An instrument company places compact gas chromatographs in its customers' laboratories, keeps them running and pays for every repair. It needs an automatic liquid sampler: a syringe tower that stands over the chromatograph's inlet with its own store of vials and injects unattended, day and night. About 1,000 are needed a year.

The user changes the syringe without tools. A technician can renew worn drive parts on site. A missing vial must be noticed. Opening the sampler or lifting it off its mount stops all motion. With the power off, a parked needle stays up. The air is at 5 to 40 °C, the inlet's cap reaches 120 °C, and solvents drip.

These interfaces are fixed. A post, 10 mm thick and 80 high, stands on the chromatograph's flat top. A pin, 6 mm thick and 40 high, stands 52 mm to its right. The inlet lies 50.5 mm right of the post and 19.1 mm in front of the line through post and pin. Its cap is 20 mm across and 9 mm high.

| Item | Target or limit |
|---|---|
| 2 mL vials, 12 x 32 mm, 34.5 high capped | at least 24 |
| 4 mL bottles, 15 x 45 mm, 48.5 high capped | at least 6 |
| Weight of a full store's vials and bottles | 0.2 kg |
| Syringe (given) | 10 µL, barrel 6.6 mm, needle 43.4 mm, plunger travel 54 mm |
| Septum's force on the needle, either way | up to 3 N |
| Needle depth below the top of the inlet | at least 33 mm |
| Needle's time in the inlet for 1 µL | at most 0.3 s |
| Dose setting | steps of 0.1 µL or finer |
| Width x depth x height, closed, without cable | 230 x 250 x 520 mm |
| Mass | 4.5 kg |
| Supply | 24 V DC, 45 W |
| Works cost, tools spread over five years | €650 |

The designer's answer:

## What the inlet and the syringe dictate

The needle must go 33 mm into the inlet and be out within 0.3 s. It must also draw from vials standing above that inlet. On the way down it works against the septum (3 N) and whatever guides the thin needle. Heights below are from the chromatograph's top.

## Where the vials stand

| Layout | Driven axes | Verdict |
|---|---|---|
| Syringe on a gantry over a fixed tray | 4 | one more motor and guide to buy and repair |
| Fixed tray, gripper and small turret | 5 or more | the same, and vials can be dropped |
| Syringe on one vertical line, vials on a ring with a gap | 3 | chosen |

The ring turns a vial under the needle, then its gap, and the syringe plunges through to the inlet. The cost aim decides this: three stock steppers do everything.

At a pitch of 14.4 mm for vials and 16.6 for bottles, with a 53 mm gap, 24 vials and 6 bottles need (24 x 14.4 + 6 x 16.6 + 53) / 2π = 79 mm of radius. The width allows more, so the pocket circle has a radius of 92 mm and takes 27 vials and 7 bottles. The bowl round it is 207 mm across.

## A fast needle on one line

The parked tip is at 85.1 mm. A working travel of 113 mm brings it to -27.9, which is 36.9 mm below the inlet's top. The stops allow 115.

Going in and out within about 0.28 s means 74 mm at a mean of 264 mm/s. A screw of 10 mm lead would turn at about 1,600 rpm, where a small stepper has little torque left. A T5 belt on 16 teeth moves 80 mm a turn and needs 200 rpm. The belt wins, though it doesn't hold without current.

- **Need:** near full depth the needle support's spring pushes back with 0.094 N/mm x 63 mm = 5.9 N and the septum with 3 N, while the carriage's weight helps with 2.1 N. That leaves about 7 N.
- **Drive:** half the motor's holding torque gives 0.275 N m / 12.7 mm = 21.6 N, taken as 21 N.
- **Guide:** the carriage runs on an 8 mm hardened rod in two PTFE-lined bushes, 147 mm apart between centres. The belt pulls 40.8 mm beside the rod, so its pull puts 21 x 40.8 / 147 = 5.8 N on each bush.
- **Turning:** a 6 mm rod in a 6.4 mm hole, 29 mm from the first, leaves about 0.14 mm of play either way at the needle.

Two magnets draw the parked carriage up with an estimated 4.7 N. A brake would cost more and add mass.

## Dosing by steps

Ten microlitres take 54 mm of plunger, so 0.1 µL is 0.54 mm. A small stepper on the carriage drives a 2 mm belt on 16 teeth, 32 mm a turn. At 200 steps a turn, one full step is 0.16 mm, or 0.03 µL. Mechanical volume stops would add parts and fix the doses, so there are none. The drive gives 0.025 N m / 5.1 mm = 4.9 N.

The belt's clip wedges its teeth in the carrier by 0.04 mm a flank, to leave no play there when the plunger reverses.

## Keeping thrust off the carousel's shaft

The carousel sits directly on a NEMA 17 motor. Gears would add backlash and cost. Bringing the load and an allowed 0.3 kg of carousel to 180°/s in 0.1 s takes (0.2 x 0.092² + 0.3 x 0.08²) x 31 = 0.11 N m, against 0.21 rated. An encoder of 2,000 counts resolves 0.29 mm at the pockets.

The needle's thrust is the harder load: 5.4 N of spring and 3 N of septum on a vial, 92 mm out, would put 0.77 N m on a 5 mm shaft. Four nylon-tipped screws therefore stand 0.1 mm under the carousel's skirt, at a radius of 65 mm. An estimated 3 N closes that gap, at 0.28 N m, and the rests then take the remaining moment.

## A foot that guides the needle and feels for a cap

A sprung foot with a 1 mm hole steadies the 0.72 mm needle and lands on the cap first. A magnet on its rod leaves a Hall switch when the foot is pushed up. If that happens lower down than it should, the vial is missing. A finger holds the vial down as the needle leaves. A recess in the carousel's deck wall lets a spring swing that finger aside when the gap arrives.

## What each piece is made of

| Pieces | Material | Process and what it asks |
|---|---|---|
| Base, frame | aluminium A380 | die-cast with 1 to 3° draft, seats and holes machined |
| Covers | PC-ABS V0 | injection moulded, walls 2.8 mm |
| Bowl | PPS-GF40 | injection moulded, wall 2.6 mm, threads for the rests tapped |
| Door | PC | moulded, side core for the finger scoop |
| Carousel tray and rack, centre disc, latch, syringe holder | PBT-GF30 | moulded |
| Carriage, needle foot | PPS-GF40 | moulded, running bores reamed |
| Plunger carrier, support flag and guide | acetal | moulded |
| Plunger idler, feeler | acetal | turned |
| Hub, carriage idler | aluminium 6061-T6 | turned |
| Guide rods | hardened shaft steel | cut to length |
| Small rods, idler stud, thumb screw | stainless 303 | cut or turned |
| Support sleeve and collar | brass | turned |
| Stripper and belt clips; board bracket; motor mount and strike; tensioner | 304; DX51D; DC01; S355 | laser-cut, bent where needed |
| Coil springs; leaf springs | 304; 301 | coiled; cut and formed |
| Light pipes | acrylic | moulded |
| Main, light and carriage boards | FR4 | parts placed and soldered |

Cost settles the frame. Milled, it would start as a block of 94 x 439 x 46 mm, or 5.1 kg, for a sampler of 4 kg. Over 5,000 pieces a die earns its price.

Solvents settle the bowl. In PC-ABS its spills would have to be wiped up, and nobody wipes at night. It also lies close over the hot inlet. It is therefore moulded in the carriage's PPS-GF40, which is flame-retardant by itself and withstands the chlorinated solvents too. That costs some money, and 142.5 cm³ x (1.65 - 1.20) g/cm³ = 64 g.

Motors, belts, pulleys, bearings, bushes, switches and the encoder are stock items.

## Leads that move and leads that part

An eight-core flat cable hangs in a loop between two clamps and follows the carriage. The carousel's two leads lie in a groove of the base and are plugged at the tower's foot, so base and tower come apart.

## Building it, and taking it apart

The carriage is completed on the bench with its two rods. These are laid into open V-seats in the frame from the front and held by leaf clamps. Boards, front cover and door follow. The carousel is built on the base, the tower is screwed on from below, and the rear cover closes it.

Both belts are endless. The carriage idler lets down 4.5 mm, which frees 9 mm of loop, and its belt goes on through a window in the frame's back. The plunger motor's mount lets down 3.2 mm and frees 6.4. For the syringe, the user opens a latch and a thumb screw by hand, pushes the plunger's slide up, and tilts the syringe out to the front.

## Against the brief

| Target | Verdict |
|---|---|
| 24 vials, 6 bottles | met: 27 and 7 |
| 0.2 kg load | met by calculation: 0.11 of 0.21 N m |
| Depth 33 mm | met: 36.9 mm |
| 0.3 s in the inlet | to be tested: 2 x 36.9 / 800 + 5.4 / 300 = 0.11 s, plus ramps |
| Septum 3 N | drive met by calculation: 7 of 21 N, or 9 with the balance spring; the leaf spring that holds the barrel up, an estimated 6 N, to be tested |
| Dose steps 0.1 µL | met: 0.03 µL a full step; accuracy to be tested |
| 230 x 250 x 520 mm | met: 207 x 226 x 468 mm |
| 4.5 kg | met: 4.1 kg |
| 24 V, 45 W | voltage met; power to be tested: the supply is laid out for 24 x 2.5 = 60 W, so the controller must limit the motors' currents to keep the whole within 45 W |
| Missing vial noticed | to be tested: the Hall switch must tell a foot that lands too low |
| Stops when opened or lifted off | to be tested: two switches in series stop the drives. Cut off at once, the carousel would run out, as it has no brake, and so could the carriage: at 800 mm/s it carries 0.21 x 0.8² / 2 = 0.07 J, and a motor stopped dead catches only 2 x 0.55 N m / 50 rotor teeth = 0.02 J. The controller therefore slows all drives by ramps first. The carousel's takes 0.1 s and the 0.11 N m that start it. The carriage's takes 0.05 s, or the rest of its move if that is shorter; against the needle support's spring, 0.05 s asks for 0.21 x 0.8 / 0.05 + 5.9 - 2.1 = 7.2 of its 21 N. After 0.15 s a timer on the main board cuts the current of carousel and plunger and the carriage's steps. It does so even if the controller hangs, but then the loads can run out: how far must be worked out, and a brake that needs no controller added if they can still hurt a hand. Ramps, timer and switches are still to be tested |
| Parked needle stays up | to be tested: 4.7 N estimated against 2.1 N |
| Syringe without tools | met: latch and thumb screw are worked by hand |
| Drive parts on site | to be tested: both belts have spare loop to slip on. How long belts, bushes and flat cable last, running day and night, isn't shown and needs an endurance test |
| Post, pin and inlet | post and pin met: 10.1 mm bores and a 6.05 mm slot; the 0.5 mm between base plate and cap, less what the rubber feet yield, to be tested |
| Heat and solvents | heat to be tested, solvents not yet met: the bowl's PPS-GF40 is made for both, but covers, door and carousel resist solvents less well. How warm motors and boards get in air of 40 °C, over the hot inlet, must be measured, and a start at 5 °C tried |
| €650 | not costed; three stock motors, no gears and the cast frame serve it, but parts, assembly and tools must be priced before release |

Weak spots, of which the first three stay open:

- The magnets hold the carriage only near the top. If power fails lower down, it can sink. That could drive the needle into a hand, so a constant-force spring of 2.1 N must balance the carriage over its whole travel. The drive then needs 9 of its 21 N, and the spring's life has to be tested.
- There is no emergency stop, only the two switches. A risk assessment must settle whether one is needed.
- PC-ABS and PC resist solvents less well than the PBT carousel, so drips on covers and door would have to be wiped off, even at night. Chlorinated solvents swell PBT too. Covers, door and carousel therefore need a resistant plastic or coating, chosen for the solvents that the buyer has yet to name.
- The boards are reached only after the tower is unscrewed from its base.
- The rests must be set by hand to 0.1 mm.

Two needs are still missed: covers, door and carousel must withstand dripping solvents, and the carriage must stay up wherever the power fails. The model that follows has no balance spring yet. The place of its drum on the frame, the fastening of its strip to the carriage and the strip's free way over the whole travel must be worked out before the sampler is released.

design.py (build123d, millimetres) builds the pieces and their assembly, and ends with product, the parts list, where each made piece names the folder of its shop programs. Its other words: bodies: what moves as one, the first standing still; joins: how the copies of a body hold; joints: a tree, each at 0 in the pose drawn; after: joints that move first; flexible: thin and springy; stops: copies that meet at the end of a range; couples: gears, screws, belts and cables; followers: pushed along until they touch; springs: their two ends; cables: drawn only; order: each copy with the way it comes from, and how far; show: about six seconds of the product at work; stands: false if it is held, hung or bolted down; mounted: what a wall, door or bench holds; yearly: how many are made in a year; spec: the ratings, loads, sizes and flows of such a product; turn: leaves its place by turning; drives: what moves each axis; tools: tool points with their payload. Part 1 of 4:

FILE: design.py
"""Automatic liquid sampler for a gas chromatograph: a syringe tower over its own vial carousel."""
import math
from functools import cache

from build123d import *


def polar(radius, angle):
    return radius * math.cos(math.radians(angle)), radius * math.sin(math.radians(angle))


# The origin is on the floor, under the carousel's axis.
WALL, DRAFT, EDGE_R = 2.8, 1, 2  # covers
TRIM_R, BLEND_R = 1.5, 0.8  # edges of the boss and the light strip; of bowl and carousel
FINE_DRAFT, CAST_DRAFT = 0.6, 1.5  # ribs and bores; die castings
LEAN = math.tan(math.radians(DRAFT))

# Tower body
TOWER_W, BODY_Y, SEAM_Y, BACK_Y = 100, 60, 110, 120
SKIRT_Z, SHOULDER_Z, CROWN = 9, 463.5, 4.5
PRESS = 0.02  # by which a reamed press seat is small
SEAM_GAP, LAP_DEPTH, LAP_WALL, LAP_PLAY = 0.4, 2, 1.2, 0.2
# Hood over the electronics
FRONT_Y, HOOD_TOP, HOOD_LEFT, HOOD_FLARE = 22, 459, -73, 4
BEVEL_X, BEVEL_END = 28, 46.5
CHIN_Z, THROAT_Y, THROAT_Z = 212, 43, 186
# Panel, boss and ring in front of the carriage motor
PANEL_Y, PANEL_Z, APRON_Z = 51, 89.5, 200
BOSS_AT, BOSS_R, BOSS_FOOT_R, RING_R = (-16.5, 130.5), 15, 19.5, 28.5
LIP_R, LIP_Y, LIP_TOP = 31.5, (53.2, 54.6), 149  # the ring's lip, which lies behind the door
# Doorway
DOOR_X, CHEEK_X, DOOR_TOP, JAMB_Y, DOOR_GAP = -1.7, 1.5, 344, 63, 0.4
TONGUE_X, TONGUE_Z, CHEEK_TOP = -30, 102, 237.5
LEG_STEPS = ((85.5, 89), (58, 93))  # side walls step back round carousel and bowl: under z, to y
HINGE_AT, HINGE_D, KNUCKLE_R, DOOR_SWING = (45, 73), 3, 3, 143
HINGE_TAB_Y, HINGE_SLOT_Y, HINGE_SLOTS = 66, 85.7, ((PANEL_Z, 97.5), (337.5, 342.6))
# Light strip
STRIP_Y, STRIP_X, STRIP_Z, STRIP_BACK = 24.4, 18, 265, 37
LIGHT_X, LIGHT_TOP, LIGHT_PITCH, PIPE_W = 7, 322, 10, 4.6
LIGHTS = [(LIGHT_X, LIGHT_TOP - k * LIGHT_PITCH) for k in range(4)]
BUTTON_AT, COVER_SCREWS = (LIGHT_X, 282), [(LIGHT_X, 334.5), (LIGHT_X, 272)]
COVER_SEATS = (35.5, 27)  # y of those two screws' heads
# Door
DOOR_WALL, DOOR_BACK, BLISTER_X, BLISTER_Z = 2, 60.5, 21, 264
SCOOP_AT, SCOOP_R = (55, 211), 22.5
DOOR_RIBS = ((PANEL_Z + 0.3, 93.4), (338, 342.1))
HEEL_W, HEEL_PLAY = 5, 0.03  # the door stands on a heel under its lower arm, on the floor of the cover's slot
HEEL_Z = HINGE_SLOTS[0][0] + HEEL_PLAY - (HINGE_SLOT_Y - DOOR_BACK) * math.tan(math.radians(FINE_DRAFT))
DOOR_FLANGES = ([(35, 58), (22.3, 55), (22, 52), (41.3, 52)], [(38.5, 60), (38, 45)])  # by which the two arms run into the door
HINGE_BOXES, HINGE_BOX_X, TONGUE_RIB = ((LEG_STEPS[0][0], 101), (334, 347.4)), 40.5, 2.4
BEVEL_RIBS, TONGUE_RIBS, RIM_R, RIM_T, RIM_Y, SCOOP_TOP = (334, 321, 293, 282, 271), (-26, -12), LIP_R + 0.7, 1.4, 57, 235.8
LIP_STEP, LIP_STEP_T = (-10, 6, 95.5), 1.4  # the lower lip steps up in front of the stripper's feeler: from x, to x, to z
CATCH_AT, CATCH_W, CATCH_H, CATCH_BACK = (8.2, 247), 8, 20, 36.4
CATCH_SEAT, CATCH_LUG, CATCH_SCREWS = FRONT_Y + 6.6, 2, [(CATCH_AT[0], CATCH_AT[1] + dz) for dz in (-4, 4)]
DOOR_MAGNET, DOOR_MAGNET_Y = (5, 261.2), 42  # 17 mT at the main board's Hall switch, which needs 7
DOOR_POST_LEAD = 0.6  # the magnet's post is chamfered, to swing past the edge of the bracket's window

# Carousel, in its own frame: the gap lies along +x
CAROUSEL_TURN = -147
CAROUSEL_R, TRAY_Z, TRAY_SKIRT, TRAY_WALL = 99.6, 66, 59, 2.8
DECK_R, DECK_Z, STEP_Z = 63, 82.5, 70
STEP_CORNERS = [polar(DECK_R + 2, -8), polar(55, 32.5), polar(DECK_R + 2, 38)]  # the cam that swings the stripper aside
GAP_ANGLE, GAP_R = 33, 70
POCKET_R = 92
VIAL_D, VIAL_COUNT, VIAL_FIRST, VIAL_PITCH, VIAL_FLOOR = 12.4, 27, -29.5, -9, 46.5  # 2 mL vial, 12 x 32; 34.5 with its cap
BOTTLE_D, BOTTLE_COUNT, BOTTLE_FIRST, BOTTLE_PITCH, BOTTLE_FLOOR = 15.5, 7, 23.2, 10.35, 33  # 4 mL bottle, 15 x 45; 48.5 with its cap
BOTTLE_SLOT, CUP_WALL, RACK_Z, RACK_R = 7.5, 1.4, 54, 64
BOTTLE_SEAT = 15.3  # a bottle's cup at its floor, from where the draft widens it
CUP_FLARE = (BOTTLE_SEAT - BOTTLE_D) / 2 + (RACK_Z - BOTTLE_FLOOR) * math.tan(math.radians(FINE_DRAFT))
VIALS = [polar(POCKET_R, VIAL_FIRST + k * VIAL_PITCH) for k in range(VIAL_COUNT)]
BOTTLE_ANGLES = [BOTTLE_FIRST + k * BOTTLE_PITCH for k in range(BOTTLE_COUNT)]
WELL_D, WELL_R, WELL_FIRST = 10, 75.5, 26
WELLS = [polar(WELL_R, WELL_FIRST + 60 * k) for k in range(6)]
SIGHT_D, SIGHT_AT = 7.5, polar(POCKET_R, -21)
DISC_R, DISC_T, KNOB_D, KNOB_Z = 41, 2.8, 15, 100
DISC_SCREWS, HUB_KEY = [polar(20, a) for a in (-46, 134)], polar(16, 44)
HUB_PILOT, HUB_FLANGE, HUB_D, HUB_Z, HUB_T, HUB_SET_Z = 10, 50, 16, 61.5, 6, 66
PILOT_TOP, HUB_VENT = DECK_Z + 1.2, 4
# Bowl
BOWL_R, BOWL_TOP, BOWL_EDGE, BOWL_WALL, BOWL_FLAT = 103.5, 56, 27.5, 2.6, 56
BOWL_HOLE, BOWL_SCREWS = 41, [polar(49, a) for a in (30, 150, 270)]
SKIRT_H, RING_GAP = 8, 1.2  # the rack's skirt runs this far over the bowl's ring
RING_TOP = RACK_Z - SKIRT_H - RING_GAP
BOWL_NOTCH, WELL_COLLAR_Z, PASSAGE_W = (11, 48, 44), 29, 11  # the carriage dips into the notch: from x, to x, down to z

# Needle line and needle support
NEEDLE_X = 25.5
NEEDLE = (NEEDLE_X, math.sqrt(POCKET_R**2 - NEEDLE_X**2))
NEEDLE_Y = NEEDLE[1]
NEEDLE_ANGLE = math.degrees(math.atan2(NEEDLE_Y, NEEDLE_X))
# Four rests in the bowl's ring, the first on the needle's radius, take the needle's thrust and a leaning hand off the motor's shaft.
# They are set from below, to a gap under the skirt that a push of 3 N closes
RESTS = [polar(RACK_R + 1, NEEDLE_ANGLE + 90 * k) for k in range(4)]
REST_GAP, REST_D, REST_L, REST_TIP, REST_POST, REST_THREAD = 0.1, 4, 10, (2, 1), 9.4, 9
SUPPORT = (38, 72.5)
SUPPORT_D, SUPPORT_TOP, SUPPORT_STROKE = 3, 303, 41
SHOE_Z, SHOE_T, SHOE_HUB, SHOE_W = 83, 3.4, 5, 6.2
SHOE_LIFT, SHOE_PAD = 8, 2.5  # from its pad round the needle the foot rises to the rod, over the next vial's cap
SUPPORT_Z = SHOE_Z + SHOE_LIFT
SLEEVE_Z, COLLAR_TOP, SLEEVE_NECK, FORK_Z, FORK_T = 174, 190, 4.3, 180.2, 3.8
COLLAR_Z = FORK_Z + FORK_T
CLIP_GROOVE = (2.3, 0.65)  # for DIN 6799 2.3
FLAG_TOP, FLAG_T, FLAG_D, GUIDE_T, GUIDE_HALF, GUIDE_SCREW = 253, 7, 7.4, 1.5, 4.4, (SUPPORT[0], 308)
GUIDE_Z = FLAG_TOP + SUPPORT_STROKE
SLIP, PIN_D, PIN_L = 0.05, 1, 6  # play of a slip fit; the spring pins that clock foot and flag
SUPPORT_PINS = [(SUPPORT[0], SUPPORT_Z + SHOE_T / 2), (SUPPORT[0], FLAG_TOP - FLAG_T / 2)]
BLADE_T, BLADE_Y, CHANNEL_W, CHANNEL_Z = 2.4, 97.4, 2.7, (FLAG_TOP - FLAG_T - 1, GUIDE_Z + 1)  # the blade in its channel holds the needle's guide to 0.2
FLAG_MAGNET, VIAL_SENSOR_AT, VIAL_SENSOR = (94, SUPPORT_PINS[1][1]), (31.7, SUPPORT_PINS[1][1]), (4.5, 6, 7.4)
# Syringe, 10 microlitres: 6.6 barrel, 43.4 needle, 54 stroke
BARREL_D, BARREL_Z, BARREL_TOP, FLANGE_T, NEEDLE_L, BUTTON_D, BUTTON_TOP = 6.6, 128.5, 209.5, 1.5, 43.4, 6.4, 223
LATCH_AT, LATCH_REACH, LATCH_W, LATCH_T, LATCH_Y = (17.6, 183), 11, 7.2, 3.4, NEEDLE_Y - BARREL_D / 2  # open, it stands 0.6 clear of the barrel's way out
LATCH_SHUT, LATCH_SWING, LATCH_TAIL, DETENT_H = -45, 135, 5.3, 0.3  # it opens upward
LATCH_HUB, LATCH_FLOOR, LATCH_SHOULDER, LATCH_LIFT = 8, 1, 5, 0.4  # its spring lies in the hub, under the screw's head
HOLDER_T, HOLDER_SCREWS = 2.2, [(NEEDLE_X, 171), (NEEDLE_X, 198)]
JAW_T, SADDLE_Z, UPPER_SADDLE_Z = 2.4, (177.5, 180.5), (203, 205.4)
# A forked leaf presses the barrel's flange up against the holder's jaw with 6 N, twice what a septum drags
PRONG_T, PRONG_R, PRONG_BITE, PRONG_SPAN, PRONG_GAP, PRONG_TAIL = 0.4, 1.6, 0.6, 11, 6.9, 3.5
PRONG_RISE, PRONG_LEAD, PRONG_LEAD_L = 12, 30, 3.6  # slopes of the arm and of the lead-in, and the lead-in's length
PEG_D, HOLDER_PEGS = 3, [(19, 171), (19, 207)]
# Carriage
STROKE, OVERRUN = 115, 2
CAR_LOW, CAR_TOP, SHELF_T = 162, 317, 4.2
WEB_Y, WEB_BACK, WEB_LEFT = 98.6, 100.6, 15.6
SPINE_X, SPINE_RIGHT, SPINE_Y = 34.3, 41.4, 78.5
SPINE_PANELS = ((186, 214.5), (217, 242.5))  # sunk in its front: from z, to z
ROD_AT, ROD_D, BUSH_D, BUSH_L = (37, 106), 8, 10, 8
STAY_AT, STAY_D, STAY_HOLE = (8, 107.5), 6, 6.4  # the second rod, against turning
CLAMP_Z, CLAMP_SCREW = (293, 311), (-11, 302)
HOME_MAGNET, EAR_RIBS, BOSSES_Y, LEAD_Z = (24, 333), (21.2, 29.7), 107, 282
PILOTS, BOSSES = {2.2: 1.95, 2.9: 2.4}, {2.2: 5.2, 2.9: 6.2}  # for thread-cutting screws in glass-filled PPS
PARK_AT, PARK_Y, PARK_GAP, PARK_MAGNET = (22, 300), 110.4, 0.8, (10, 3)
PARK_SEAT = (PARK_AT[0], PARK_AT[1] + 4)  # the frame's magnet lies higher, and draws the 2.1 N carriage up with 4.7 N
BUFFER_D, BUFFER_L = 11, 4
# Carriage drive: NEMA 23 motor, T5 belt, 16 teeth, 80 mm a turn
MOTOR_AT, SEAT_Y, MOTOR_W, MOTOR_L, MOTOR_FLANGE = (BOSS_AT[0], 133), 95, 56.4, 40, 5
MOTOR_PITCH, MOTOR_PILOT, MOTOR_SHAFT = 47.14, 38.1, 6.35
MOTOR_SCREWS = [(MOTOR_AT[0] + i * MOTOR_PITCH / 2, MOTOR_AT[1] + j * MOTOR_PITCH / 2) for i in (-1, 1) for j in (-1, 1)]
PULLEY_TEETH = 16
T5 = dict(pitch=5, back=0.58, land=0.42, tooth=1.2, root=2.65, tip=1.8, wide=6, span=260)
BELT_Y, IDLER_AT = 106, (MOTOR_AT[0], MOTOR_AT[1] + T5["span"])
TENSIONER_Y, TENSIONER_T, TENSIONER_SCREWS = 100.5, 6, [(IDLER_AT[0] + dx, IDLER_AT[1] + 25) for dx in (-10, 10)]
TENSIONER_SEAT, TENSIONER_TRAVEL = TENSIONER_Y + 3.5, 2.5  # its screws are set from behind
TENSIONER_SLACK, BELT_WINDOW_W = 4.5, 32  # let down so far, the idler takes the belt over its flange, through the frame's window
GT2 = dict(pitch=2, back=0.38, land=0.25, tooth=0.72, root=1.2, tip=0.6, wide=3, span=109)
PLUNGER_STROKE, PLUNGER_MOTOR_AT, PLUNGER_MOTOR_X, PLUNGER_BELT_X = 56, (87, 331), 19, 31.6
PLUNGER_IDLER_AT = (PLUNGER_MOTOR_AT[0], PLUNGER_MOTOR_AT[1] - GT2["span"])
STUD_FACE, WASHER_T = SPINE_X + 0.4, 0.5  # the idler's stud is drawn up on a flat of the spine, between two washers
PLUNGER_MOTOR_SCREWS = [(PLUNGER_MOTOR_AT[0], PLUNGER_MOTOR_AT[1] + dz) for dz in (-9.5, 9.5)]
MOUNT_T, MOUNT_SCREWS = 1.5, [(27.5, 322.5), (27.5, 343)]
MOUNT_SLACK, MOUNT_PULL = 3.2, 0.8  # let down, the mount gives 6.4 of spare loop, and the belt needs 5.9 to pass the idler's flange
MOUNT_LOW, MOUNT_HEEL, MOUNT_TOP = CAR_TOP + 1, CAR_TOP + 4, 351
PLUNGER_ROD_AT, PLUNGER_ROD_D = (23, 95.2), 3
CARRIER_LOW, CARRIER_X, CARRIER_LEFT = 217, 28.6, 19.6
CARRIER_TOP = CAR_TOP - SHELF_T - PLUNGER_STROKE
LOOP_AT, THUMB_AT, CARRIER_SCREW, CARRIER_MAGNET = (77, 237.5), (25, 220.5), (NEEDLE_X, 251), (89.5, 243)
BELT_SQUEEZE, TOOTH_PINCH = 0.1, 0.04  # the clip presses the belt's back in, and wedges its teeth in the carrier's jaw
MAGNET_SEAT, INSERT_D, INSERT_L = 3.94, 4, 4
BUTTON_FRONT = NEEDLE_Y - BUTTON_D / 2
SOCKET_FRONT = BUTTON_FRONT - 0.2 - INSERT_L
# Stripper
STRIPPER_Z, STRIPPER_T, STRIPPER_PIVOT, STRIPPER_POST = DECK_Z + 1, 1.5, (-26, 74), 10  # the pivot
FEELER_D, FEELER_L, STRIPPER_SWING = 5, 10, 20
FEELER_PILOT, STRIPPER_SEATS = (1.7, 6.5), (5.35, 2.95)  # the seats take a clinch bush and a clinch stud
FEELER_AT = (0, DECK_R + FEELER_D / 2 - 0.1)
RIVET_AT, RIVET_D, RIVET_HEAD = (15.5, 85.5), 2, (3.5, 1.2)  # in the stripper's finger; head: across, high
STRIPPER_TAB_Y, STRIPPER_SPRING_AT, STRIPPER_GRIP = 93, (-8, 91), (-1.5, 4.5, 107)  # the finger tab: from x, to x, to y
BASE_Z, FOOT_TOP, FRAME_TOP = 14, 20.5, 453
FRAME_HALF, FRAME_LIP, FRAME_WEB, FRAME_BACK = 46.8, 97, 113.6, 116
SEAT_LOW, SEAT_TOP, SEAT_RIGHT, GUSSET_TOP, DUCT_X, LUG_T = 102, 163, 13, 192, -32, 6.5
ROD_LUGS, STAY_LUGS = (CAR_LOW - STROKE - BUFFER_L - LUG_T, CAR_TOP + OVERRUN + BUFFER_L), (188, 345)
ROD_SETS = [(ROD_AT, ROD_D, ROD_LUGS), (STAY_AT, STAY_D, STAY_LUGS)]
LUG_Y, OVERHANG, LEAF_REACH, LEAF_T, LEAF_BITE = 108, 5, 8.5, 0.8, 0.2  # each rod lies in two open V-seats, under leaves that press with 60 N
LEAVES = [((x, z), y - d / 2 + LEAF_BITE, way) for (x, y), d, (low, high) in ROD_SETS for z, way in ((low - LEAF_REACH, 1), (high + LUG_T + LEAF_REACH, -1))]  # screw, seat, way to the lug
SYRINGE_WINDOW = (17, 31, 88, 135)
PILLARS, PILLAR_L = [(-40, 247), (-40, 442), (-1, 442)], 60
REAR_SCREWS = [(-14, 66), (14, 66), (-22, 440), (22, 440), (-38, 330)]
ENTRY_AT, EARTH_AT, SADDLE_AT = (-36, 62), (-38, 36), (-38.3, 206)
LINK_Z, LINK_T, LINK_L, LINK_WINDOW = 52, 7, 17, (-15, 9.2, 23, 51)  # the carousel's leads are plugged here, through a window behind the rear cover
LINKS, LINK_PEGS = dict(motor=(4, -6), encoder=(6, 3.5)), (4, 13)  # ways, x; heights of a socket's pegs
LINK_HOLES = [(x, LINK_Z + dz) for _, x in LINKS.values() for dz in LINK_PEGS]
SENSOR_SCREWS, BOSS_Y = [(HOME_MAGNET[0], z) for z in (342, 348)], 110
# Base
BASE_LOW, BASE_T, BASE_R, BASE_HALF = 8, 4.5, 56, 46.5
BASE_SCREWS, BASE_DOWELS = [(-14, 102.5), (8, 109), (37.5, 101.5)], [(-15, 111), (14, 102)]
FEET = [(-37.5, 111.2), (37.5, 111.2), polar(50, -35), (-58.5, -10)]  # the last stands out, as the hood does
GROOVE_X, GROOVE_W, GROOVE_Z, GROOVE_END = -2, 7, 10.5, 108  # the carousel's leads lie in it, under the bowl
# The chromatograph's mounting post, 10 x 80, runs in the frame's foot and in a lug; its alignment pin, 6 x 40, in a slot of the base
POST_AT, POST_D, POST_LUG = (-25, 107.5), 10, 70
ALIGN_AT, ALIGN_D, ALIGN_TOP, ALIGN_TRAVEL = (27, POST_AT[1]), 6, 40, 1
# The mounting switch hangs beside the pin, whose top lifts the free end of its long lever wherever the pin stands in the slot.
# Heights from the switch's foot; "pressed" lies 0.45 past where it switches and 0.45 short of its stop
SWITCH = dict(length=12.8, high=6.5, thick=5.8, holes=1.5, pitch=6.5, hole=2, hinge=(-5.4, 6.8), reach=17, wide=3.2, pressed=8)
LEVER_T, LEVER_FREE, LEVER_STOP, SWITCH_TRAVEL = 0.3, 12.5, 2, 1  # thickness; slopes; how far the switch is set up or down, once, on a gauge pin
SWITCH_AT, SWITCH_Z = (16.4, ALIGN_AT[1]), ALIGN_TOP + SWITCH["pressed"]
SWITCH_SCREWS = [(SWITCH_AT[0] + side * SWITCH["pitch"] / 2, SWITCH_Z - SWITCH["holes"]) for side in (-1, 1)]
SWITCH_FRONT, SWITCH_SEAT = [SWITCH_AT[1] + side * SWITCH["thick"] / 2 for side in (-1, 1)]
SWITCH_WELL = SWITCH_SEAT + 2
# Carousel drive: NEMA 17 motor under an encoder
PEDESTAL_Z, PEDESTAL_T, NEMA17_W, NEMA17_L, NEMA17_PITCH, NEMA17_PILOT, NEMA17_SHAFT = 48, 3, 42.3, 40, 31, 22, 5
NEMA17_SCREWS = [(i * NEMA17_PITCH / 2, j * NEMA17_PITCH / 2) for i in (-1, 1) for j in (-1, 1)]
NEMA17_OUT = 24  # the hub stands on the shaft's end
ENCODER_Z, ENCODER_PLATE = PEDESTAL_Z + PEDESTAL_T, 1.5
# Board bracket, strike and boards
BRACKET_Y, BRACKET_T, BRACKET_LEFT, BRACKET_RIGHT, BRACKET_LOW, BRACKET_TOP = 38.5, 2, -70, 18.3, 240, 450
BRACKET_SIDES = (68, 34)
STRIKE_T, STRIKE_STUD, STUD_SEAT = 2, CATCH_AT, STRIPPER_SEATS[1]
BOARD_T = 1.6
MAIN_Y, MAIN_EDGES = 45.5, (-66, 14, 254, 434)
MAIN_POSTS = [(x, z) for x in (-60, 8) for z in (281, 350, 428)]
LIGHT_Y, LIGHT_EDGES, LIGHT_POSTS, HEADER_AT = 34.5, (-24, 14, 277, 327.5), [(-18, 283), (-18, 321.5)], (-8, 302)
RIDER_EDGES, RIDER_SCREWS = (79, 98, 232, 312), [(92, 238), (92, 274)]  # the board on the carriage
# The flat cable hangs in a loop of R 12 between two clamps, and stays 9 over the carriage motor
FIXED_CLAMP, RIDING_CLAMP, CLAMP_POST, RIDING_SEAT = (-11.5, 246), (-11.5, 309), 25, 92
CABLE_CLAMP_T, CABLE_CLAMP_W, RIBBON_OFFSET, RIBBON_PITCH = 4, 6, 8.5, 1.27
# JST XH sockets: ways, place
MAIN_SOCKETS = dict(supply=(8, (-50, 272.5)), carriage=(4, (-50, 312)), carousel=(4, (-50, 345)), mount=(3, (-50, 388)), encoder=(6, (-50, 412)), ribbon=(8, (-1, 368)), home=(3, (-1, 412)))
RIDER_SOCKETS = dict(ribbon=(8, (84, 298)), plunger=(4, (93, 303)), vial=(3, (93, 290)))
# The flat cable's cores, from the main socket's pin 1. Its loop turns it over, so the carriage's socket has them from pin 8.
RIBBON_NETS = ["GND", "VIAL", "PLU_HOME", "+5V", "PLU_A1", "PLU_A2", "PLU_B1", "PLU_B2"]
PLUG_H = 9.8
HOST_PLUG_AT, HOST_COIL_AT, HOST_COIL_R, HOST_D = (-82, 96), (-74, 180), 38, 6.8


# ---------------------------------------------------------------- sketches and features
# A sketch for an axis uses the other two coordinates in the order x, y, z.
AXES = {"x": Vector(1, 0, 0), "y": Vector(0, 1, 0), "z": Vector(0, 0, 1)}


def plane(axis, at):
    return {"x": Plane.YZ.offset(at), "y": Plane.XZ.offset(-at), "z": Plane.XY.offset(at)}[axis]


def poly(*corners, r=0):
    """Corners are (u, v), rounded by r, or (u, v, radius)."""
    with BuildSketch() as outline:
        turn = sum(a[0] * b[1] - a[1] * b[0] for a, b in zip(corners, corners[1:] + corners[:1]))
        Polygon(*[c[:2] for c in (corners if turn > 0 else corners[::-1])], align=None)
        for u, v, radius in [(*c, r)[:3] for c in corners]:
            if radius:
                fillet(outline.vertices().sort_by_distance((u, v, 0))[0], radius)
    return outline.sketch


def rect(u0, u1, v0, v1, r=0):
    return poly((u0, v0), (u1, v0), (u1, v1), (u0, v1), r=r)


def rects(wide, high, *centres):
    with BuildSketch() as outline:
        with Locations(*centres):
            Rectangle(wide, high)
    return outline.sketch


def discs(d, *centres):
    with BuildSketch() as outline:
        with Locations(*(centres or [(0, 0)])):
            Circle(d / 2)
    return outline.sketch


def slot(a, b, wide):
    with BuildSketch() as outline:
        with Locations(((a[0] + b[0]) / 2, (a[1] + b[1]) / 2)):
            SlotCenterToCenter(math.dist(a, b), wide, rotation=math.degrees(math.atan2(b[1] - a[1], b[0] - a[0])))
    return outline.sketch


def hexagon(flats):
    with BuildSketch() as outline:
        RegularPolygon(flats / 2, 6, major_radius=False)
    return outline.sketch


def pad(sketch, axis, start, end, taper=0, mode=Mode.ADD):
    """Extrudes a sketch along an axis. With a taper, it narrows by that angle from start to end."""
    way = AXES[axis] * (1 if end > start else -1)
    prisms = [Solid.extrude(face, way * abs(end - start)) for face in (plane(axis, start) * sketch).faces()]
    if taper:
        neutral = Plane(AXES[axis] * start, z_dir=way)
        prisms = [p.draft([f for f in p.faces() if abs(f.normal_at().dot(way)) < 0.5], neutral, taper) for p in prisms]
    add(prisms, mode=mode)


def cut(sketch, axis, start, end, taper=0):
    pad(sketch, axis, start, end, taper, Mode.SUBTRACT)


def keep(sketch, axis, start, end, taper=0):
    pad(sketch, axis, start, end, taper, Mode.INTERSECT)


def spin(*profile, mode=Mode.ADD):
    """Revolves (radius, z) corners about z."""
    revolve(Plane.XZ * poly(*profile), Axis.Z, mode=mode)


def behind(face_plane, inset=0):
    """Keeps what lies behind a plane."""
    split(bisect_by=face_plane.offset(-inset), keep=Keep.BOTTOM)


def tapped(d, centres, axis, mouth, depth, core=None):
    """Threaded holes; a blind one has its core hole three pitches deeper. depth is signed."""
    cut(discs(d, *centres), axis, mouth, mouth + depth)
    if core:
        cut(discs(core, *centres), axis, mouth, mouth + depth + math.copysign(3 * (d - core), depth))


def pocket(sketch, axis, mouth, floor, taper, r):
    """A cored hollow, its floor's edges rounded."""
    with BuildPart(mode=Mode.PRIVATE) as hollow:
        pad(sketch, axis, mouth, floor, taper)
        fillet(hollow.edges().filter_by_position(Axis((0, 0, 0), AXES[axis]), floor, floor), r)
    add(hollow.part, mode=Mode.SUBTRACT)


def rib(outline, across, axis, start, end):
    """A rib or shelf: its outline seen along z, between two heights, with draft along the axis."""
    with BuildPart(mode=Mode.PRIVATE) as shelf:
        pad(outline, "z", across[0], across[1])
        keep(rect(-TOWER_W, 2 * TOWER_W, *across), axis, start, end, FINE_DRAFT)
    add(shelf.part)


# ---------------------------------------------------------------- covers and door
FRONT_PLANE = Plane((0, FRONT_Y, 0), z_dir=(0, -1, 0))
BEVEL_PLANE = Plane((BEVEL_X, FRONT_Y, 0), z_dir=(BODY_Y - FRONT_Y, BEVEL_X - BEVEL_END, 0))
CHIN_PLANE = Plane((0, FRONT_Y, CHIN_Z), z_dir=(0, THROAT_Z - CHIN_Z, FRONT_Y - THROAT_Y))
THROAT_PLANE = Plane((0, THROAT_Y, THROAT_Z), z_dir=(0, -LEAN, -1))
CHEEK_PLANE = Plane((DOOR_X, FRONT_Y, 0), z_dir=(FRONT_Y - PANEL_Y, CHEEK_X - DOOR_X, 0))


@cache
def hood_form(inset=0):
    """The hood: flat front, bevel on the right, sloping chin in front and on the left."""
    corner, flank = Vector(HOOD_LEFT, FRONT_Y, CHIN_Z), Vector(-HOOD_FLARE, SEAM_Y - FRONT_Y, 0)
    with BuildPart() as hood:
        pad(rect(HOOD_LEFT - 2 * HOOD_FLARE, BEVEL_END + 1 - inset, THROAT_Z - 10, SHOULDER_Z), "y", SEAM_Y, 0)
        for face in (
            FRONT_PLANE, BEVEL_PLANE, CHIN_PLANE, THROAT_PLANE,
            Plane((0, FRONT_Y, HOOD_TOP), z_dir=(0, -LEAN, 1)),
            Plane(corner, z_dir=AXES["z"].cross(flank)),
            Plane(corner, z_dir=flank.cross(Vector(-TOWER_W / 2, THROAT_Y, THROAT_Z) - corner)),
        ):
            behind(face, inset)
    return hood.part


def body_outline(inset=0):
    half, shoulder = TOWER_W / 2 - inset, SHOULDER_Z - inset
    with BuildSketch() as outline:
        with BuildLine():
            Polyline((-half, shoulder), (-half, -5), (half, -5), (half, shoulder))
            ThreePointArc((half, shoulder), (0, shoulder + CROWN), (-half, shoulder))
        make_face()
    return outline.sketch


@cache
def body_form(inset=0):
    """The tower's body with its arched top; low down it comes forward to the panel."""
    with BuildPart() as body:
        pad(body_outline(inset), "y", SEAM_Y, PANEL_Y + inset, DRAFT)
        cut(rect(-TOWER_W, TOWER_W, APRON_Z, 2 * SHOULDER_Z), "y", 0, BODY_Y + inset)
    return body.part


def softened(form, y, low=0):
    """A form with its edges rounded, but for those in the plane y and those under low."""
    with BuildPart() as soft:
        add(form)
        fillet([e for e in soft.edges() if abs(e.center().Y - y) > 0.01 and e.center().Z > low and abs(e.center().Z - APRON_Z) > 0.01], EDGE_R)
    return soft.part


def boss_form(inset=0):
    """The raised tongue over the motor."""
    flank = math.atan2(BOSS_FOOT_R - BOSS_R, PANEL_Y - THROAT_Y)
    radius = BOSS_FOOT_R - inset * math.tan(math.pi / 4 - flank / 2)
    with BuildPart() as boss:
        pad(slot(BOSS_AT, (BOSS_AT[0], CHIN_Z), 2 * radius), "y", PANEL_Y + inset, THROAT_Y + inset, math.degrees(flank))
        if not inset:
            fillet(boss.edges().group_by(Axis.Y)[0], TRIM_R)
    return boss.part


@cache
def doorway(gap=0):
    """What the door takes out of the front cover."""
    with BuildPart() as way:
        pad(rect(DOOR_X - 5, TOWER_W, PANEL_Z - 10, DOOR_TOP - gap), "y", FRONT_Y, JAMB_Y, DRAFT)
        pad(rect(DOOR_X - 5, TOWER_W, PANEL_Z - 10, DOOR_TOP - gap), "y", FRONT_Y, FRONT_Y - 2, -DRAFT)
        behind(CHEEK_PLANE, gap)
        pad(poly((TONGUE_X + gap, PANEL_Z - 10), (STRIP_X, PANEL_Z - 10), (STRIP_X, BOSS_AT[1]), (BOSS_AT[0] + 8 + gap, BOSS_AT[1]), (BOSS_AT[0] + 8 + gap, TONGUE_Z + 0.5 - gap), (TONGUE_X + gap, TONGUE_Z + 0.5 - gap)), "y", THROAT_Y, JAMB_Y, DRAFT)
        cut(discs(2 * (RING_R + gap), BOSS_AT), "y", JAMB_Y, FRONT_Y, DRAFT)
    return way.part


@cache
def front_cover_room():
    with BuildPart() as room:
        add([hood_form(WALL), body_form(WALL), boss_form(WALL)])
        with BuildPart(mode=Mode.SUBTRACT):  # the cheek, left of the door
            pad(rect(DOOR_X - 5, STRIP_X, BOSS_AT[1] + 21, CHEEK_TOP), "y", FRONT_Y, PANEL_Y + WALL, DRAFT)
            behind(CHEEK_PLANE, -WALL)
    return room.part


def strip_room():
    with BuildPart() as room:
        pad(rect(DOOR_X - 8, STRIP_X - 2, STRIP_Z + 2, DOOR_TOP + 6), "y", STRIP_Y + WALL, JAMB_Y, -DRAFT)
    return room.part


def strip_outline():
    return rect(DOOR_X - 2.2, STRIP_X + 0.2, STRIP_Z - 0.2, DOOR_TOP + 1.5)


def ledge_outline():
    return rect(DOOR_X - 2, CHEEK_X, CHEEK_TOP - 1, STRIP_Z + 1.8)


def hinge_outline(low, high, inner=HINGE_AT[0] - KNUCKLE_R):
    return rect(inner, TOWER_W / 2 - 2, low, high)


def hinge_slots():
    """For the door's arms."""
    with BuildPart() as slots:
        for low, high in HINGE_SLOTS:
            pad(rect(HINGE_BOX_X - 0.5, TOWER_W, low, high), "y", HINGE_SLOT_Y, BODY_Y, -FINE_DRAFT)
    return slots.part


def hinge_notch(mouth, low, high):
    """The hinge rod's upper end lies in two cored notches, one open to the front and one to the back."""
    (x, y), half = HINGE_AT, (HINGE_D + SLIP) / 2
    wide = half + abs(mouth - y) * math.tan(math.radians(FINE_DRAFT))
    with BuildPart() as room:
        pad(discs(2 * half, HINGE_AT) + poly((x - half, y), (x + half, y), (x + wide, mouth), (x - wide, mouth)), "z", low, high)
    return room.part


def front_notch():
    return hinge_notch(JAMB_Y - 1, HINGE_BOXES[1][0], HINGE_SLOTS[1][0] + 1)


def rear_notch():
    return hinge_notch(SEAM_Y, HINGE_SLOTS[1][1], HINGE_BOXES[1][1])


def lip_outline():
    return (discs(2 * LIP_R, BOSS_AT) - discs(2 * RING_R - 4, BOSS_AT)) & rect(TONGUE_X + 3, STRIP_X, PANEL_Z, LIP_TOP)


@cache
def rebate():
    """For the rear cover's lip."""
    with BuildPart() as step:
        add([hood_form(LAP_WALL), body_form(LAP_WALL)])
        behind(plane("y", SEAM_Y - LAP_DEPTH))
    return step.part


def screw_cups():
    with BuildPart() as cups:
        for at, level, d in zip(COVER_SCREWS, COVER_SEATS, (7.5, 9)):
            pad(discs(d, at), "y", STRIP_Y, level, DRAFT)
            pad(discs(3.6, at), "y", level, BRACKET_Y, FINE_DRAFT)
    return cups.part


@cache
def front_cover_moulding():
    box_back = FRAME_LIP - 1
    with BuildPart() as cover:
        add([softened(hood_form(), SEAM_Y), softened(body_form(), SEAM_Y), boss_form()])
        add([front_cover_room(), rebate()], mode=Mode.SUBTRACT)
        with BuildPart():  # two boxes carry the hinge rod, and take the open door's push
            pad(hinge_outline(*HINGE_BOXES[1], HINGE_BOX_X), "y", PANEL_Y, box_back, FINE_DRAFT)
            pad(hinge_outline(PANEL_Z + 2, HINGE_BOXES[0][1]), "y", PANEL_Y, box_back, FINE_DRAFT)
            add(hood_form(1) + body_form(1), mode=Mode.INTERSECT)
        add(doorway(), mode=Mode.SUBTRACT)
        pad(lip_outline(), "y", *LIP_Y)
        # the mouth over the carousel, and the steps of the legs
        cut(rect(-TOWER_W, STRIP_X, -20, PANEL_Z - 0.7), "y", LEG_STEPS[0][1], 0, -DRAFT)
        for z, y in (*LEG_STEPS, (SKIRT_Z, SEAM_Y)):
            cut(rect(-TOWER_W, TOWER_W, -20, z), "y", y, 0, -FINE_DRAFT)
        add([hinge_slots(), front_notch()], mode=Mode.SUBTRACT)
        # the lower box's floor
        cut(rect(HINGE_AT[0], TOWER_W, SKIRT_Z, PANEL_Z + 1), "y", HINGE_TAB_Y, BODY_Y)
        pad(hinge_outline(HINGE_BOXES[0][0], PANEL_Z), "y", HINGE_SLOT_Y, HINGE_AT[1] - KNUCKLE_R - 1, FINE_DRAFT)
        pad(hinge_outline(HINGE_BOXES[0][0], PANEL_Z + 4), "y", HINGE_SLOT_Y, box_back, FINE_DRAFT)
        flank = FRAME_HALF - (FRAME_BACK - box_back) * math.tan(math.radians(CAST_DRAFT))
        for low, high in HINGE_BOXES:  # cored from behind, where the wall leans on the frame
            cut(rect(HINGE_AT[0] - 2 * KNUCKLE_R, HINGE_AT[0], low + 3, high - 3), "y", box_back, HINGE_SLOT_Y + WALL, FINE_DRAFT)
            pad(rect(flank, TOWER_W / 2 - 2, low + 0.6, high - 0.6), "y", box_back, SEAM_Y - LAP_DEPTH - 1, CAST_DRAFT)
        add(rear_notch(), mode=Mode.SUBTRACT)
        with BuildPart() as strip:  # the light strip, set back by the door's thickness, and the ledge under it
            pad(strip_outline(), "y", STRIP_BACK, STRIP_Y, DRAFT)
            face = strip.edges().group_by(Axis.Y)[0]
            fillet([face.sort_by(Axis.X)[-1], face.sort_by(Axis.Z)[0]], TRIM_R)
            add(strip_room(), mode=Mode.SUBTRACT)
            pad(ledge_outline(), "y", STRIP_Y + 2, STRIP_Y)
            for at, d in zip(COVER_SCREWS, (10.5, 7)):
                pad(discs(d, at), "y", STRIP_Y + 1, BRACKET_Y, FINE_DRAFT)
            pad(discs(12, COVER_SCREWS[1]), "y", STRIP_Y + 1, COVER_SEATS[1] + 2)
        add(screw_cups(), mode=Mode.SUBTRACT)
        cut(rects(PIPE_W, PIPE_W, *LIGHTS), "y", STRIP_Y, STRIP_Y + WALL)
        cut(discs(4.2, BUTTON_AT), "y", STRIP_Y, STRIP_Y + WALL)
    return cover.part


def make_front_cover():
    with BuildPart() as cover:
        add(front_cover_moulding())
        cut(discs(HINGE_D - PRESS, HINGE_AT), "z", HINGE_BOXES[0][0] - 1, HINGE_BOXES[0][1] + 1)
    return cover.part


def hood_outline(inset=0):
    return Plane.XZ.offset(-SEAM_Y).to_local_coords(hood_form(inset).faces().sort_by(Axis.Y)[-1])


@cache
def rear_cover_room():
    with BuildPart() as room:
        for outline in (hood_outline(WALL), body_outline(WALL)):
            pad(outline, "y", SEAM_Y - LAP_DEPTH, BACK_Y - WALL, FINE_DRAFT)
    return room.part


def make_rear_cover():
    rim = SEAM_Y + SEAM_GAP
    with BuildPart() as cover:
        for outline in (hood_outline, body_outline):
            with BuildPart(mode=Mode.PRIVATE) as form:
                pad(outline(), "y", rim, BACK_Y, DRAFT)
            add(softened(form.part, rim))
            pad(outline(LAP_WALL + LAP_PLAY), "y", rim, SEAM_Y - LAP_DEPTH)
        add(rear_cover_room(), mode=Mode.SUBTRACT)
        cut(rect(-TOWER_W, TOWER_W, -20, SKIRT_Z), "y", SEAM_Y - LAP_DEPTH, BACK_Y, -DRAFT)
        # screw cups that bear on the frame, and the cable's way out, open below so that the cover comes off it
        pad(discs(12, *REAR_SCREWS), "y", BACK_Y - 1, FRAME_BACK, 10)
        cut(discs(7.5, *REAR_SCREWS), "y", BACK_Y, FRAME_BACK + 1.8, 5)
        cut(discs(3.4, *REAR_SCREWS), "y", BACK_Y, FRAME_BACK)
        cut(discs(16.5, ENTRY_AT) + rect(ENTRY_AT[0] - 4, ENTRY_AT[0] + 4, 0, ENTRY_AT[1]), "y", BACK_Y, FRAME_BACK)
    return cover.part


@cache
def door_form(inset=0):
    """The door follows the hood's front, bevel and chin, and steps back to the panel."""
    with BuildPart() as form:
        pad(poly((TONGUE_X, PANEL_Z), (BLISTER_X - inset, PANEL_Z), (BLISTER_X - inset, BLISTER_Z + 0.4 * inset), (TOWER_W, BLISTER_Z + TOWER_W - BLISTER_X + 1.4 * inset), (TOWER_W, HOOD_TOP), (TONGUE_X, HOOD_TOP)), "y", FRONT_Y, JAMB_Y, -DRAFT)
        for face in (FRONT_PLANE, CHIN_PLANE, THROAT_PLANE):
            behind(face, inset)
        pad(rect(TONGUE_X - 5, TOWER_W, PANEL_Z - 5, HOOD_TOP), "y", PANEL_Y + inset, JAMB_Y)
        behind(BEVEL_PLANE, inset)
    return form.part


def door_arm_outline(flange):
    x, y = HINGE_AT
    with BuildSketch() as arm:
        add(poly((x - KNUCKLE_R + 0.2, y), (x - KNUCKLE_R, y - 6), *flange, (BEVEL_END - 2, DOOR_BACK - 2), (x + KNUCKLE_R, DOOR_BACK - 1), (x + KNUCKLE_R - 0.2, y)))
        add(discs(2 * KNUCKLE_R - 0.4, HINGE_AT))
    return arm.sketch


@cache
def scoop_room():
    """The finger scoop and the closed box behind it, which a side core leaves to the left."""
    inside = plane("x", 0).to_local_coords(section(door_form(DOOR_WALL), plane("x", 0), mode=Mode.PRIVATE))
    outline = inside & rect(FRONT_Y, PANEL_Y, THROAT_Z, SCOOP_TOP - DOOR_WALL)
    with BuildPart() as room:
        pad(discs(2 * SCOOP_R, SCOOP_AT) & rect(FRONT_Y, PANEL_Y - 0.3, THROAT_Z, SCOOP_TOP), "x", BLISTER_X - 3, BLISTER_X + 3, FINE_DRAFT)
        keep(rect(0, BLISTER_X, 0, HOOD_TOP), "y", FRONT_Y, JAMB_Y, -DRAFT)
        pad(outline, "x", DOOR_X, BLISTER_X - DOOR_WALL, FINE_DRAFT)
        pad(outline, "x", DOOR_X, -TOWER_W)
    return room.part

@cache
def door_moulding():
    inner = FRONT_Y + DOOR_WALL
    x, z = CATCH_AT
    with BuildPart() as door:
        add(door_form())
        with BuildPart(mode=Mode.SUBTRACT):
            add(door_form(DOOR_WALL))
            cut(rect(TONGUE_X, BLISTER_X, THROAT_Z - 5, SCOOP_TOP + 0.3), "y", FRONT_Y, PANEL_Y + DOOR_WALL, FINE_DRAFT)
        add(scoop_room(), mode=Mode.SUBTRACT)
        add(doorway(DOOR_GAP), mode=Mode.INTERSECT)
        keep(rect(TONGUE_X, TOWER_W, DOOR_RIBS[0][0] - 0.6, HOOD_TOP), "y", FRONT_Y - 1, DOOR_BACK)
        cut(rect(TONGUE_X - 5, TOWER_W, 0, DOOR_RIBS[0][0]), "y", DOOR_BACK, FRONT_Y, -FINE_DRAFT)
        # the bead along the hinge edge, which stops the open door on the cover's side, and the two arms
        with BuildPart():
            pad(poly((BEVEL_END - 2.5, DOOR_BACK), (BEVEL_END - 2.5, DOOR_BACK - 3.5), (BEVEL_END + 0.8, DOOR_BACK - 3.5), (BEVEL_END + 2, DOOR_BACK - 2), (BEVEL_END + 2.1, DOOR_BACK)), "z", PANEL_Z, DOOR_TOP)
            keep(rect(0, TOWER_W, DOOR_RIBS[0][0], DOOR_TOP - 1.1), "y", DOOR_BACK, PANEL_Y, DRAFT)
        for (low, high), flange in zip(DOOR_RIBS, DOOR_FLANGES):
            rib(door_arm_outline(flange), (low + 0.1, high), "y", flange[-1][1] - 1, HINGE_SLOT_Y)
        rib(slot((HINGE_AT[0], DOOR_BACK), HINGE_AT, HEEL_W), (HEEL_Z, DOOR_RIBS[0][0] + 1), "y", DOOR_BACK, HINGE_SLOT_Y)  # the heel
        # lips behind the tongue and along the top
        top = sum(DOOR_RIBS[1]) / 2
        rib(poly((BLISTER_X - 1, FRONT_Y + 1), (BLISTER_X - 0.8, FRONT_Y + 8), (BEVEL_END - 8.5, DOOR_BACK - 1), (BEVEL_END - 3, DOOR_BACK - 3), (BEVEL_X - 0.6, FRONT_Y + 1)), (top - 1.1, top + 1.1), "y", FRONT_Y, DOOR_BACK)
        low, tip = DOOR_RIBS[0][0] + 0.1, TONGUE_X + 3
        rib(poly((tip, PANEL_Y + 1), (tip + 0.2, PANEL_Y + 3), (0, DOOR_BACK - 1.5), (BEVEL_END - 8, DOOR_BACK - 1.5), (BEVEL_END - 7.8, PANEL_Y + 1)), (low, low + TONGUE_RIB), "y", PANEL_Y, DOOR_BACK)
        left, right, high = LIP_STEP
        pad(rect(left, right, low + 0.6, high), "y", PANEL_Y + 1, RIM_Y, FINE_DRAFT)
        cut(rect(left + LIP_STEP_T, right - LIP_STEP_T, low - 1, high - LIP_STEP_T), "y", PANEL_Y + DOOR_WALL, DOOR_BACK, -FINE_DRAFT)
        rim = (discs(2 * (RIM_R + RIM_T), BOSS_AT) - discs(2 * RIM_R, BOSS_AT)) & rect(tip, STRIP_X, PANEL_Z, LIP_TOP)
        pad(rim, "y", PANEL_Y + 1, RIM_Y, FINE_DRAFT)  # rim round the ring, tied to the lower lip
        pad(rects(1.2, 8, *[(u, low + 5) for u in TONGUE_RIBS]) - discs(2 * RIM_R + 1, BOSS_AT), "y", PANEL_Y + 1, PANEL_Y + 4.5)
        with BuildPart():  # stiffening ribs behind the bevel, and the shelf over the catch
            for level in BEVEL_RIBS:
                pad(rect(BLISTER_X - 1, BEVEL_X + 4, level - 0.7, level + 0.7), "y", FRONT_Y + 1, FRONT_Y + 8, FINE_DRAFT)
            level = z + CATCH_H / 2 + 1
            pad(rect(x - CATCH_W / 2, BLISTER_X - 1, level - 0.8, level + 0.8), "y", FRONT_Y + 1, CATCH_BACK - 4, FINE_DRAFT)
            add(door_form(1), mode=Mode.INTERSECT)
        pad(discs(5, *CATCH_SCREWS), "y", FRONT_Y + 1, CATCH_SEAT, FINE_DRAFT)
        cut(discs(1.8, *CATCH_SCREWS), "y", CATCH_SEAT, inner - 0.5, FINE_DRAFT)
        with BuildPart() as post:
            pad(discs(6.6, DOOR_MAGNET), "y", FRONT_Y + 1, DOOR_MAGNET_Y, FINE_DRAFT)
            chamfer(post.edges().sort_by(Axis.Y)[-1], DOOR_POST_LEAD)
        cut(discs(4.1, DOOR_MAGNET), "y", DOOR_MAGNET_Y, DOOR_MAGNET_Y - 2)
        cut(discs(3.4, DOOR_MAGNET), "y", DOOR_MAGNET_Y - 2, inner, FINE_DRAFT)
        cut(rects(PIPE_W + 2, PIPE_W + 1.6, *LIGHTS), "y", FRONT_Y, inner)
    return door.part


def make_door():
    with BuildPart() as door:
        add(door_moulding())
        for low, high in DOOR_RIBS:
            cut(discs(HINGE_D + 0.2, HINGE_AT), "z", low - 1, high + 1)
    return door.part


# ---------------------------------------------------------------- bowl and carousel
@cache
def bowl_form():
    foot = BOWL_R - (BOWL_TOP - BOWL_EDGE) * 1.5 * LEAN
    with BuildPart() as form:
        spin((0, BASE_Z), (BOWL_FLAT, BASE_Z), (foot - 1.4, BOWL_EDGE - 2.3), (foot - 0.6, BOWL_EDGE), (foot, BOWL_EDGE + 0.4), (BOWL_R, BOWL_TOP), (0, BOWL_TOP))
    return form.part


def rest_pins():
    """The key's way up to each rest, and the core hole of its thread."""
    with BuildPart() as pins:
        pad(discs(REST_D + 1.6, *RESTS), "z", BASE_Z, RING_TOP - REST_THREAD, FINE_DRAFT)
        pad(discs(REST_D - 1, *RESTS), "z", RING_TOP - REST_THREAD, RING_TOP, FINE_DRAFT)
    return pins.part


@cache
def bowl_moulding():
    floor, inner = BASE_Z + BOWL_WALL, BOWL_R - BOWL_WALL
    with BuildPart() as bowl:
        add(bowl_form())
        spin((0, floor), (BOWL_FLAT, floor), (inner - 2, BOWL_EDGE - 0.1), (inner - 0.7, BOWL_EDGE + 2), (inner, BOWL_TOP), (0, BOWL_TOP), mode=Mode.SUBTRACT)
        fillet(bowl.edges().group_by(Axis.Z)[-1], BLEND_R)
        # the ring keeps spills from the motor, and carries the rests' posts; the post at the needle stands on the base
        pad(discs(2 * RACK_R + 4.2) - discs(2 * RACK_R - 0.2), "z", floor + 1, RING_TOP, FINE_DRAFT)
        for end in (BASE_Z, RING_TOP):
            pad(discs(REST_POST, *RESTS), "z", floor + 1, end, FINE_DRAFT)
        add(rest_pins(), mode=Mode.SUBTRACT)
        cut(discs(2 * BOWL_HOLE), "z", BASE_Z, floor)
        cut(discs(5, *FEET[2:]), "z", floor + 2, BASE_Z, FINE_DRAFT)
        with BuildPart():  # collar round the needle's way to the inlet
            pad(slot(NEEDLE, SUPPORT, PASSAGE_W + 3.6), "z", BASE_Z, WELL_COLLAR_Z, DRAFT)
            add(bowl_form(), mode=Mode.INTERSECT)
        cut(slot(NEEDLE, SUPPORT, PASSAGE_W), "z", WELL_COLLAR_Z, BASE_Z, DRAFT)
        cut(rect(BOWL_NOTCH[0], BOWL_NOTCH[1], GAP_R, BACK_Y), "z", BOWL_NOTCH[2], BOWL_TOP, -3)
        cut(discs(4.5, *BOWL_SCREWS), "z", BASE_Z, floor)
    return bowl.part


def make_bowl():
    with BuildPart() as bowl:
        add(bowl_moulding())
        tapped(REST_D, RESTS, "z", RING_TOP, -REST_THREAD)
    return bowl.part


def gap_outline(inset=0):
    """The sector through which the carriage goes down to the inlet."""
    apex = -inset / math.sin(math.radians(GAP_ANGLE / 2))
    far = polar(2 * CAROUSEL_R, GAP_ANGLE / 2)
    return poly((apex, 0), (apex + far[0], -far[1]), (apex + far[0], far[1])) - discs(2 * (GAP_R - inset))


def bottle_outline(grow=0):
    with BuildSketch() as pockets:
        with Locations(*[Rotation(0, 0, a) * Pos(POCKET_R, 0) for a in BOTTLE_ANGLES]):
            Circle(BOTTLE_D / 2 + grow)
            Rectangle(BOTTLE_D, BOTTLE_SLOT + 2 * grow, align=(Align.MIN, Align.CENTER))
    return pockets.sketch


@cache
def tray_form(inset=0):
    """The carousel's top: the tray, and the raised deck with its cam step."""
    with BuildPart() as form:
        pad(discs(2 * (CAROUSEL_R - inset)), "z", TRAY_SKIRT, TRAY_Z - inset, DRAFT)
        pad(discs(2 * (DECK_R - inset)), "z", TRAY_Z - inset, DECK_Z - inset, DRAFT)
        fillet(form.edges().filter_by(GeomType.CIRCLE).filter_by_position(Axis.Z, TRAY_SKIRT + 1, DECK_Z), BLEND_R)
        cut(gap_outline(inset), "z", TRAY_SKIRT, TRAY_Z, -DRAFT)
        back = polar(-inset * 1.1, 35)
        corners = [(x + back[0], y + back[1]) for x, y in STEP_CORNERS]
        cut(poly(*corners, polar(DECK_R + 12, 15)) & discs(2 * GAP_R - 4), "z", STEP_Z - inset, DECK_Z, -DRAFT)
    return form.part


@cache
def tray_room():
    with BuildPart() as room:
        add(tray_form(TRAY_WALL))
        cut(bottle_outline(CUP_WALL), "z", TRAY_Z, TRAY_SKIRT, DRAFT)
    return room.part


def well_pins():
    with BuildPart() as pins:
        pad(discs(WELL_D, *WELLS), "z", TRAY_Z, RACK_Z + 2, DRAFT)
        pad(discs(3.3, *WELLS), "z", RACK_Z + 2, RACK_Z)
    return pins.part


def tray_pins():
    with BuildPart() as pins:
        pad(bottle_outline(), "z", TRAY_Z, TRAY_SKIRT, FINE_DRAFT)
        pad(discs(VIAL_D, *VIALS), "z", TRAY_Z, TRAY_SKIRT, FINE_DRAFT)
    return pins.part


def make_carousel_tray():
    under = DECK_Z - TRAY_WALL
    with BuildPart() as tray:
        add(tray_form())
        add(tray_room(), mode=Mode.SUBTRACT)
        pad(discs(WELL_D + 3, *WELLS), "z", TRAY_Z - 1, RACK_Z, DRAFT)
        add(well_pins(), mode=Mode.SUBTRACT)
        for angle in range(60, 360, 60):  # ribs under the deck
            pad(Rot(0, 0, angle) * rect(HUB_FLANGE / 2 + 1, DECK_R - 1.5, -0.7, 0.7), "z", under + 0.5, under - 6, FINE_DRAFT)
        add(tray_pins(), mode=Mode.SUBTRACT)
        cut(discs(SIGHT_D, SIGHT_AT), "z", TRAY_Z, TRAY_Z - TRAY_WALL)
        cut(discs(HUB_PILOT + 0.1) + discs(3.4, *DISC_SCREWS) + discs(3.1, HUB_KEY), "z", DECK_Z, under)
    return tray.part


@cache
def rack_form():
    bottles = [polar(POCKET_R, a) for a in BOTTLE_ANGLES]
    with BuildPart() as form:
        pad(discs(2 * POCKET_R) - discs(2 * RACK_R) - gap_outline(), "z", RACK_Z, RACK_Z - 2)
        pad(discs(VIAL_D + 2 * CUP_WALL, *VIALS), "z", RACK_Z, VIAL_FLOOR - 1.6, FINE_DRAFT)
        pad(discs(BOTTLE_D + 2 * (CUP_FLARE + CUP_WALL), *bottles), "z", RACK_Z, BOTTLE_FLOOR - 1.6, FINE_DRAFT)
        pad(discs(6.5, *WELLS), "z", RACK_Z, RACK_Z - 10, FINE_DRAFT)
        pad(discs(2 * RACK_R + 4) - discs(2 * RACK_R), "z", RACK_Z, RACK_Z - SKIRT_H, FINE_DRAFT)
        keep(discs(2 * CAROUSEL_R + 0.6), "z", RACK_Z, BOTTLE_FLOOR - 2, DRAFT)
    return form.part


def rack_pins():
    with BuildPart() as pins:
        pad(discs(VIAL_D, *VIALS), "z", RACK_Z, VIAL_FLOOR, FINE_DRAFT)
        pad(bottle_outline(CUP_FLARE), "z", RACK_Z, BOTTLE_FLOOR, FINE_DRAFT)
        pad(discs(2.5, *WELLS), "z", RACK_Z, RACK_Z - 8.5, FINE_DRAFT)
    return pins.part


def make_carousel_rack():
    """The lower tier: a ring of cups on which vials and bottles stand."""
    with BuildPart() as rack:
        add(rack_form())
        add(rack_pins(), mode=Mode.SUBTRACT)
    return rack.part


def knob_hollow():
    with BuildPart() as hollow:
        pad(discs(HUB_PILOT + 0.2), "z", 0, KNOB_Z - DECK_Z - 2.4, DRAFT)
        fillet(hollow.edges().group_by(Axis.Z)[-1], 2.2)
    return hollow.part


def make_centre_disc():
    top, knob = DISC_T, KNOB_Z - DECK_Z
    with BuildPart() as disc:
        pad(discs(2 * DISC_R), "z", 0, top, 3)
        pad(discs(KNOB_D), "z", top, knob, DRAFT)
        fillet(disc.edges().group_by(Axis.Z)[-1], 4.5)
        fillet(disc.edges().filter_by_position(Axis.Z, top, top).sort_by(SortBy.LENGTH)[-1], 1.5)
        add(knob_hollow(), mode=Mode.SUBTRACT)
        cut(discs(3.4, *DISC_SCREWS), "z", 0, top)
    return disc.part


def make_hub():
    top = DECK_Z - TRAY_WALL
    with BuildPart() as hub:
        spin(*hub_profile(), (HUB_VENT / 2, PILOT_TOP), *hub_bore()[::-1])
        tapped(3, DISC_SCREWS, "z", top, -HUB_T)
        cut(discs(3 - PRESS, HUB_KEY), "z", top, top - HUB_T)
        tapped(3, [(0, HUB_SET_Z)], "y", HUB_D / 2, -HUB_D / 2)
    return hub.part


def hub_profile():
    top, flange, pilot = DECK_Z - TRAY_WALL, HUB_FLANGE / 2, HUB_PILOT / 2
    return [(HUB_D / 2 - 0.5, HUB_Z), (HUB_D / 2, HUB_Z + 0.5), (HUB_D / 2, top - HUB_T), (flange, top - HUB_T), (flange, top), (pilot, top), (pilot, PILOT_TOP - 0.5), (pilot - 0.5, PILOT_TOP)]


def hub_bore():
    """Its step sets the carousel's height."""
    r, step = NEMA17_SHAFT / 2, PEDESTAL_Z + NEMA17_OUT
    return [(r + 0.3, HUB_Z), (r, HUB_Z + 0.3), (r, step), (HUB_VENT / 2, step)]


# ---------------------------------------------------------------- base and frame
def base_outline(inset=0):
    with BuildSketch() as outline:
        add(discs(2 * (BASE_R - inset)))
        add(rect(inset - BASE_HALF, BASE_HALF - inset, 0, FRAME_BACK + 0.5 - inset, r=5 - inset))
        add(slot((0, 0), FEET[-1], 20 - 2 * inset))
    return outline.sketch


@cache
def base_form(stock=0):
    with BuildPart() as form:
        pad(base_outline(), "z", BASE_LOW, BASE_Z, CAST_DRAFT)
        pad(rect(-27.4, 27.4, -27.4, 27.4, r=7), "z", BASE_Z, ENCODER_Z + stock, CAST_DRAFT)
        fillet(form.faces().filter_by(Plane.XY).sort_by(Axis.Z)[1].inner_wires()[0].edges(), 1.5)
        if stock:
            pad(rect(1 - BASE_HALF, BASE_HALF - 1, FRAME_LIP, FRAME_BACK - 0.5, r=4), "z", BASE_Z, BASE_Z + stock)
    return form.part


def align_slot(wide):
    x, y = ALIGN_AT
    return slot((x - ALIGN_TRAVEL, y), (x + ALIGN_TRAVEL, y), wide)


def groove_outline(grow=0):
    half = GROOVE_W / 2 + grow
    return rect(GROOVE_X - half, GROOVE_X + half, 43, GROOVE_END + grow, r=2)


def lead_groove(stock=0):
    with BuildPart() as groove:
        pad(groove_outline(), "z", GROOVE_Z, BASE_Z + stock, -3)
    return groove.part
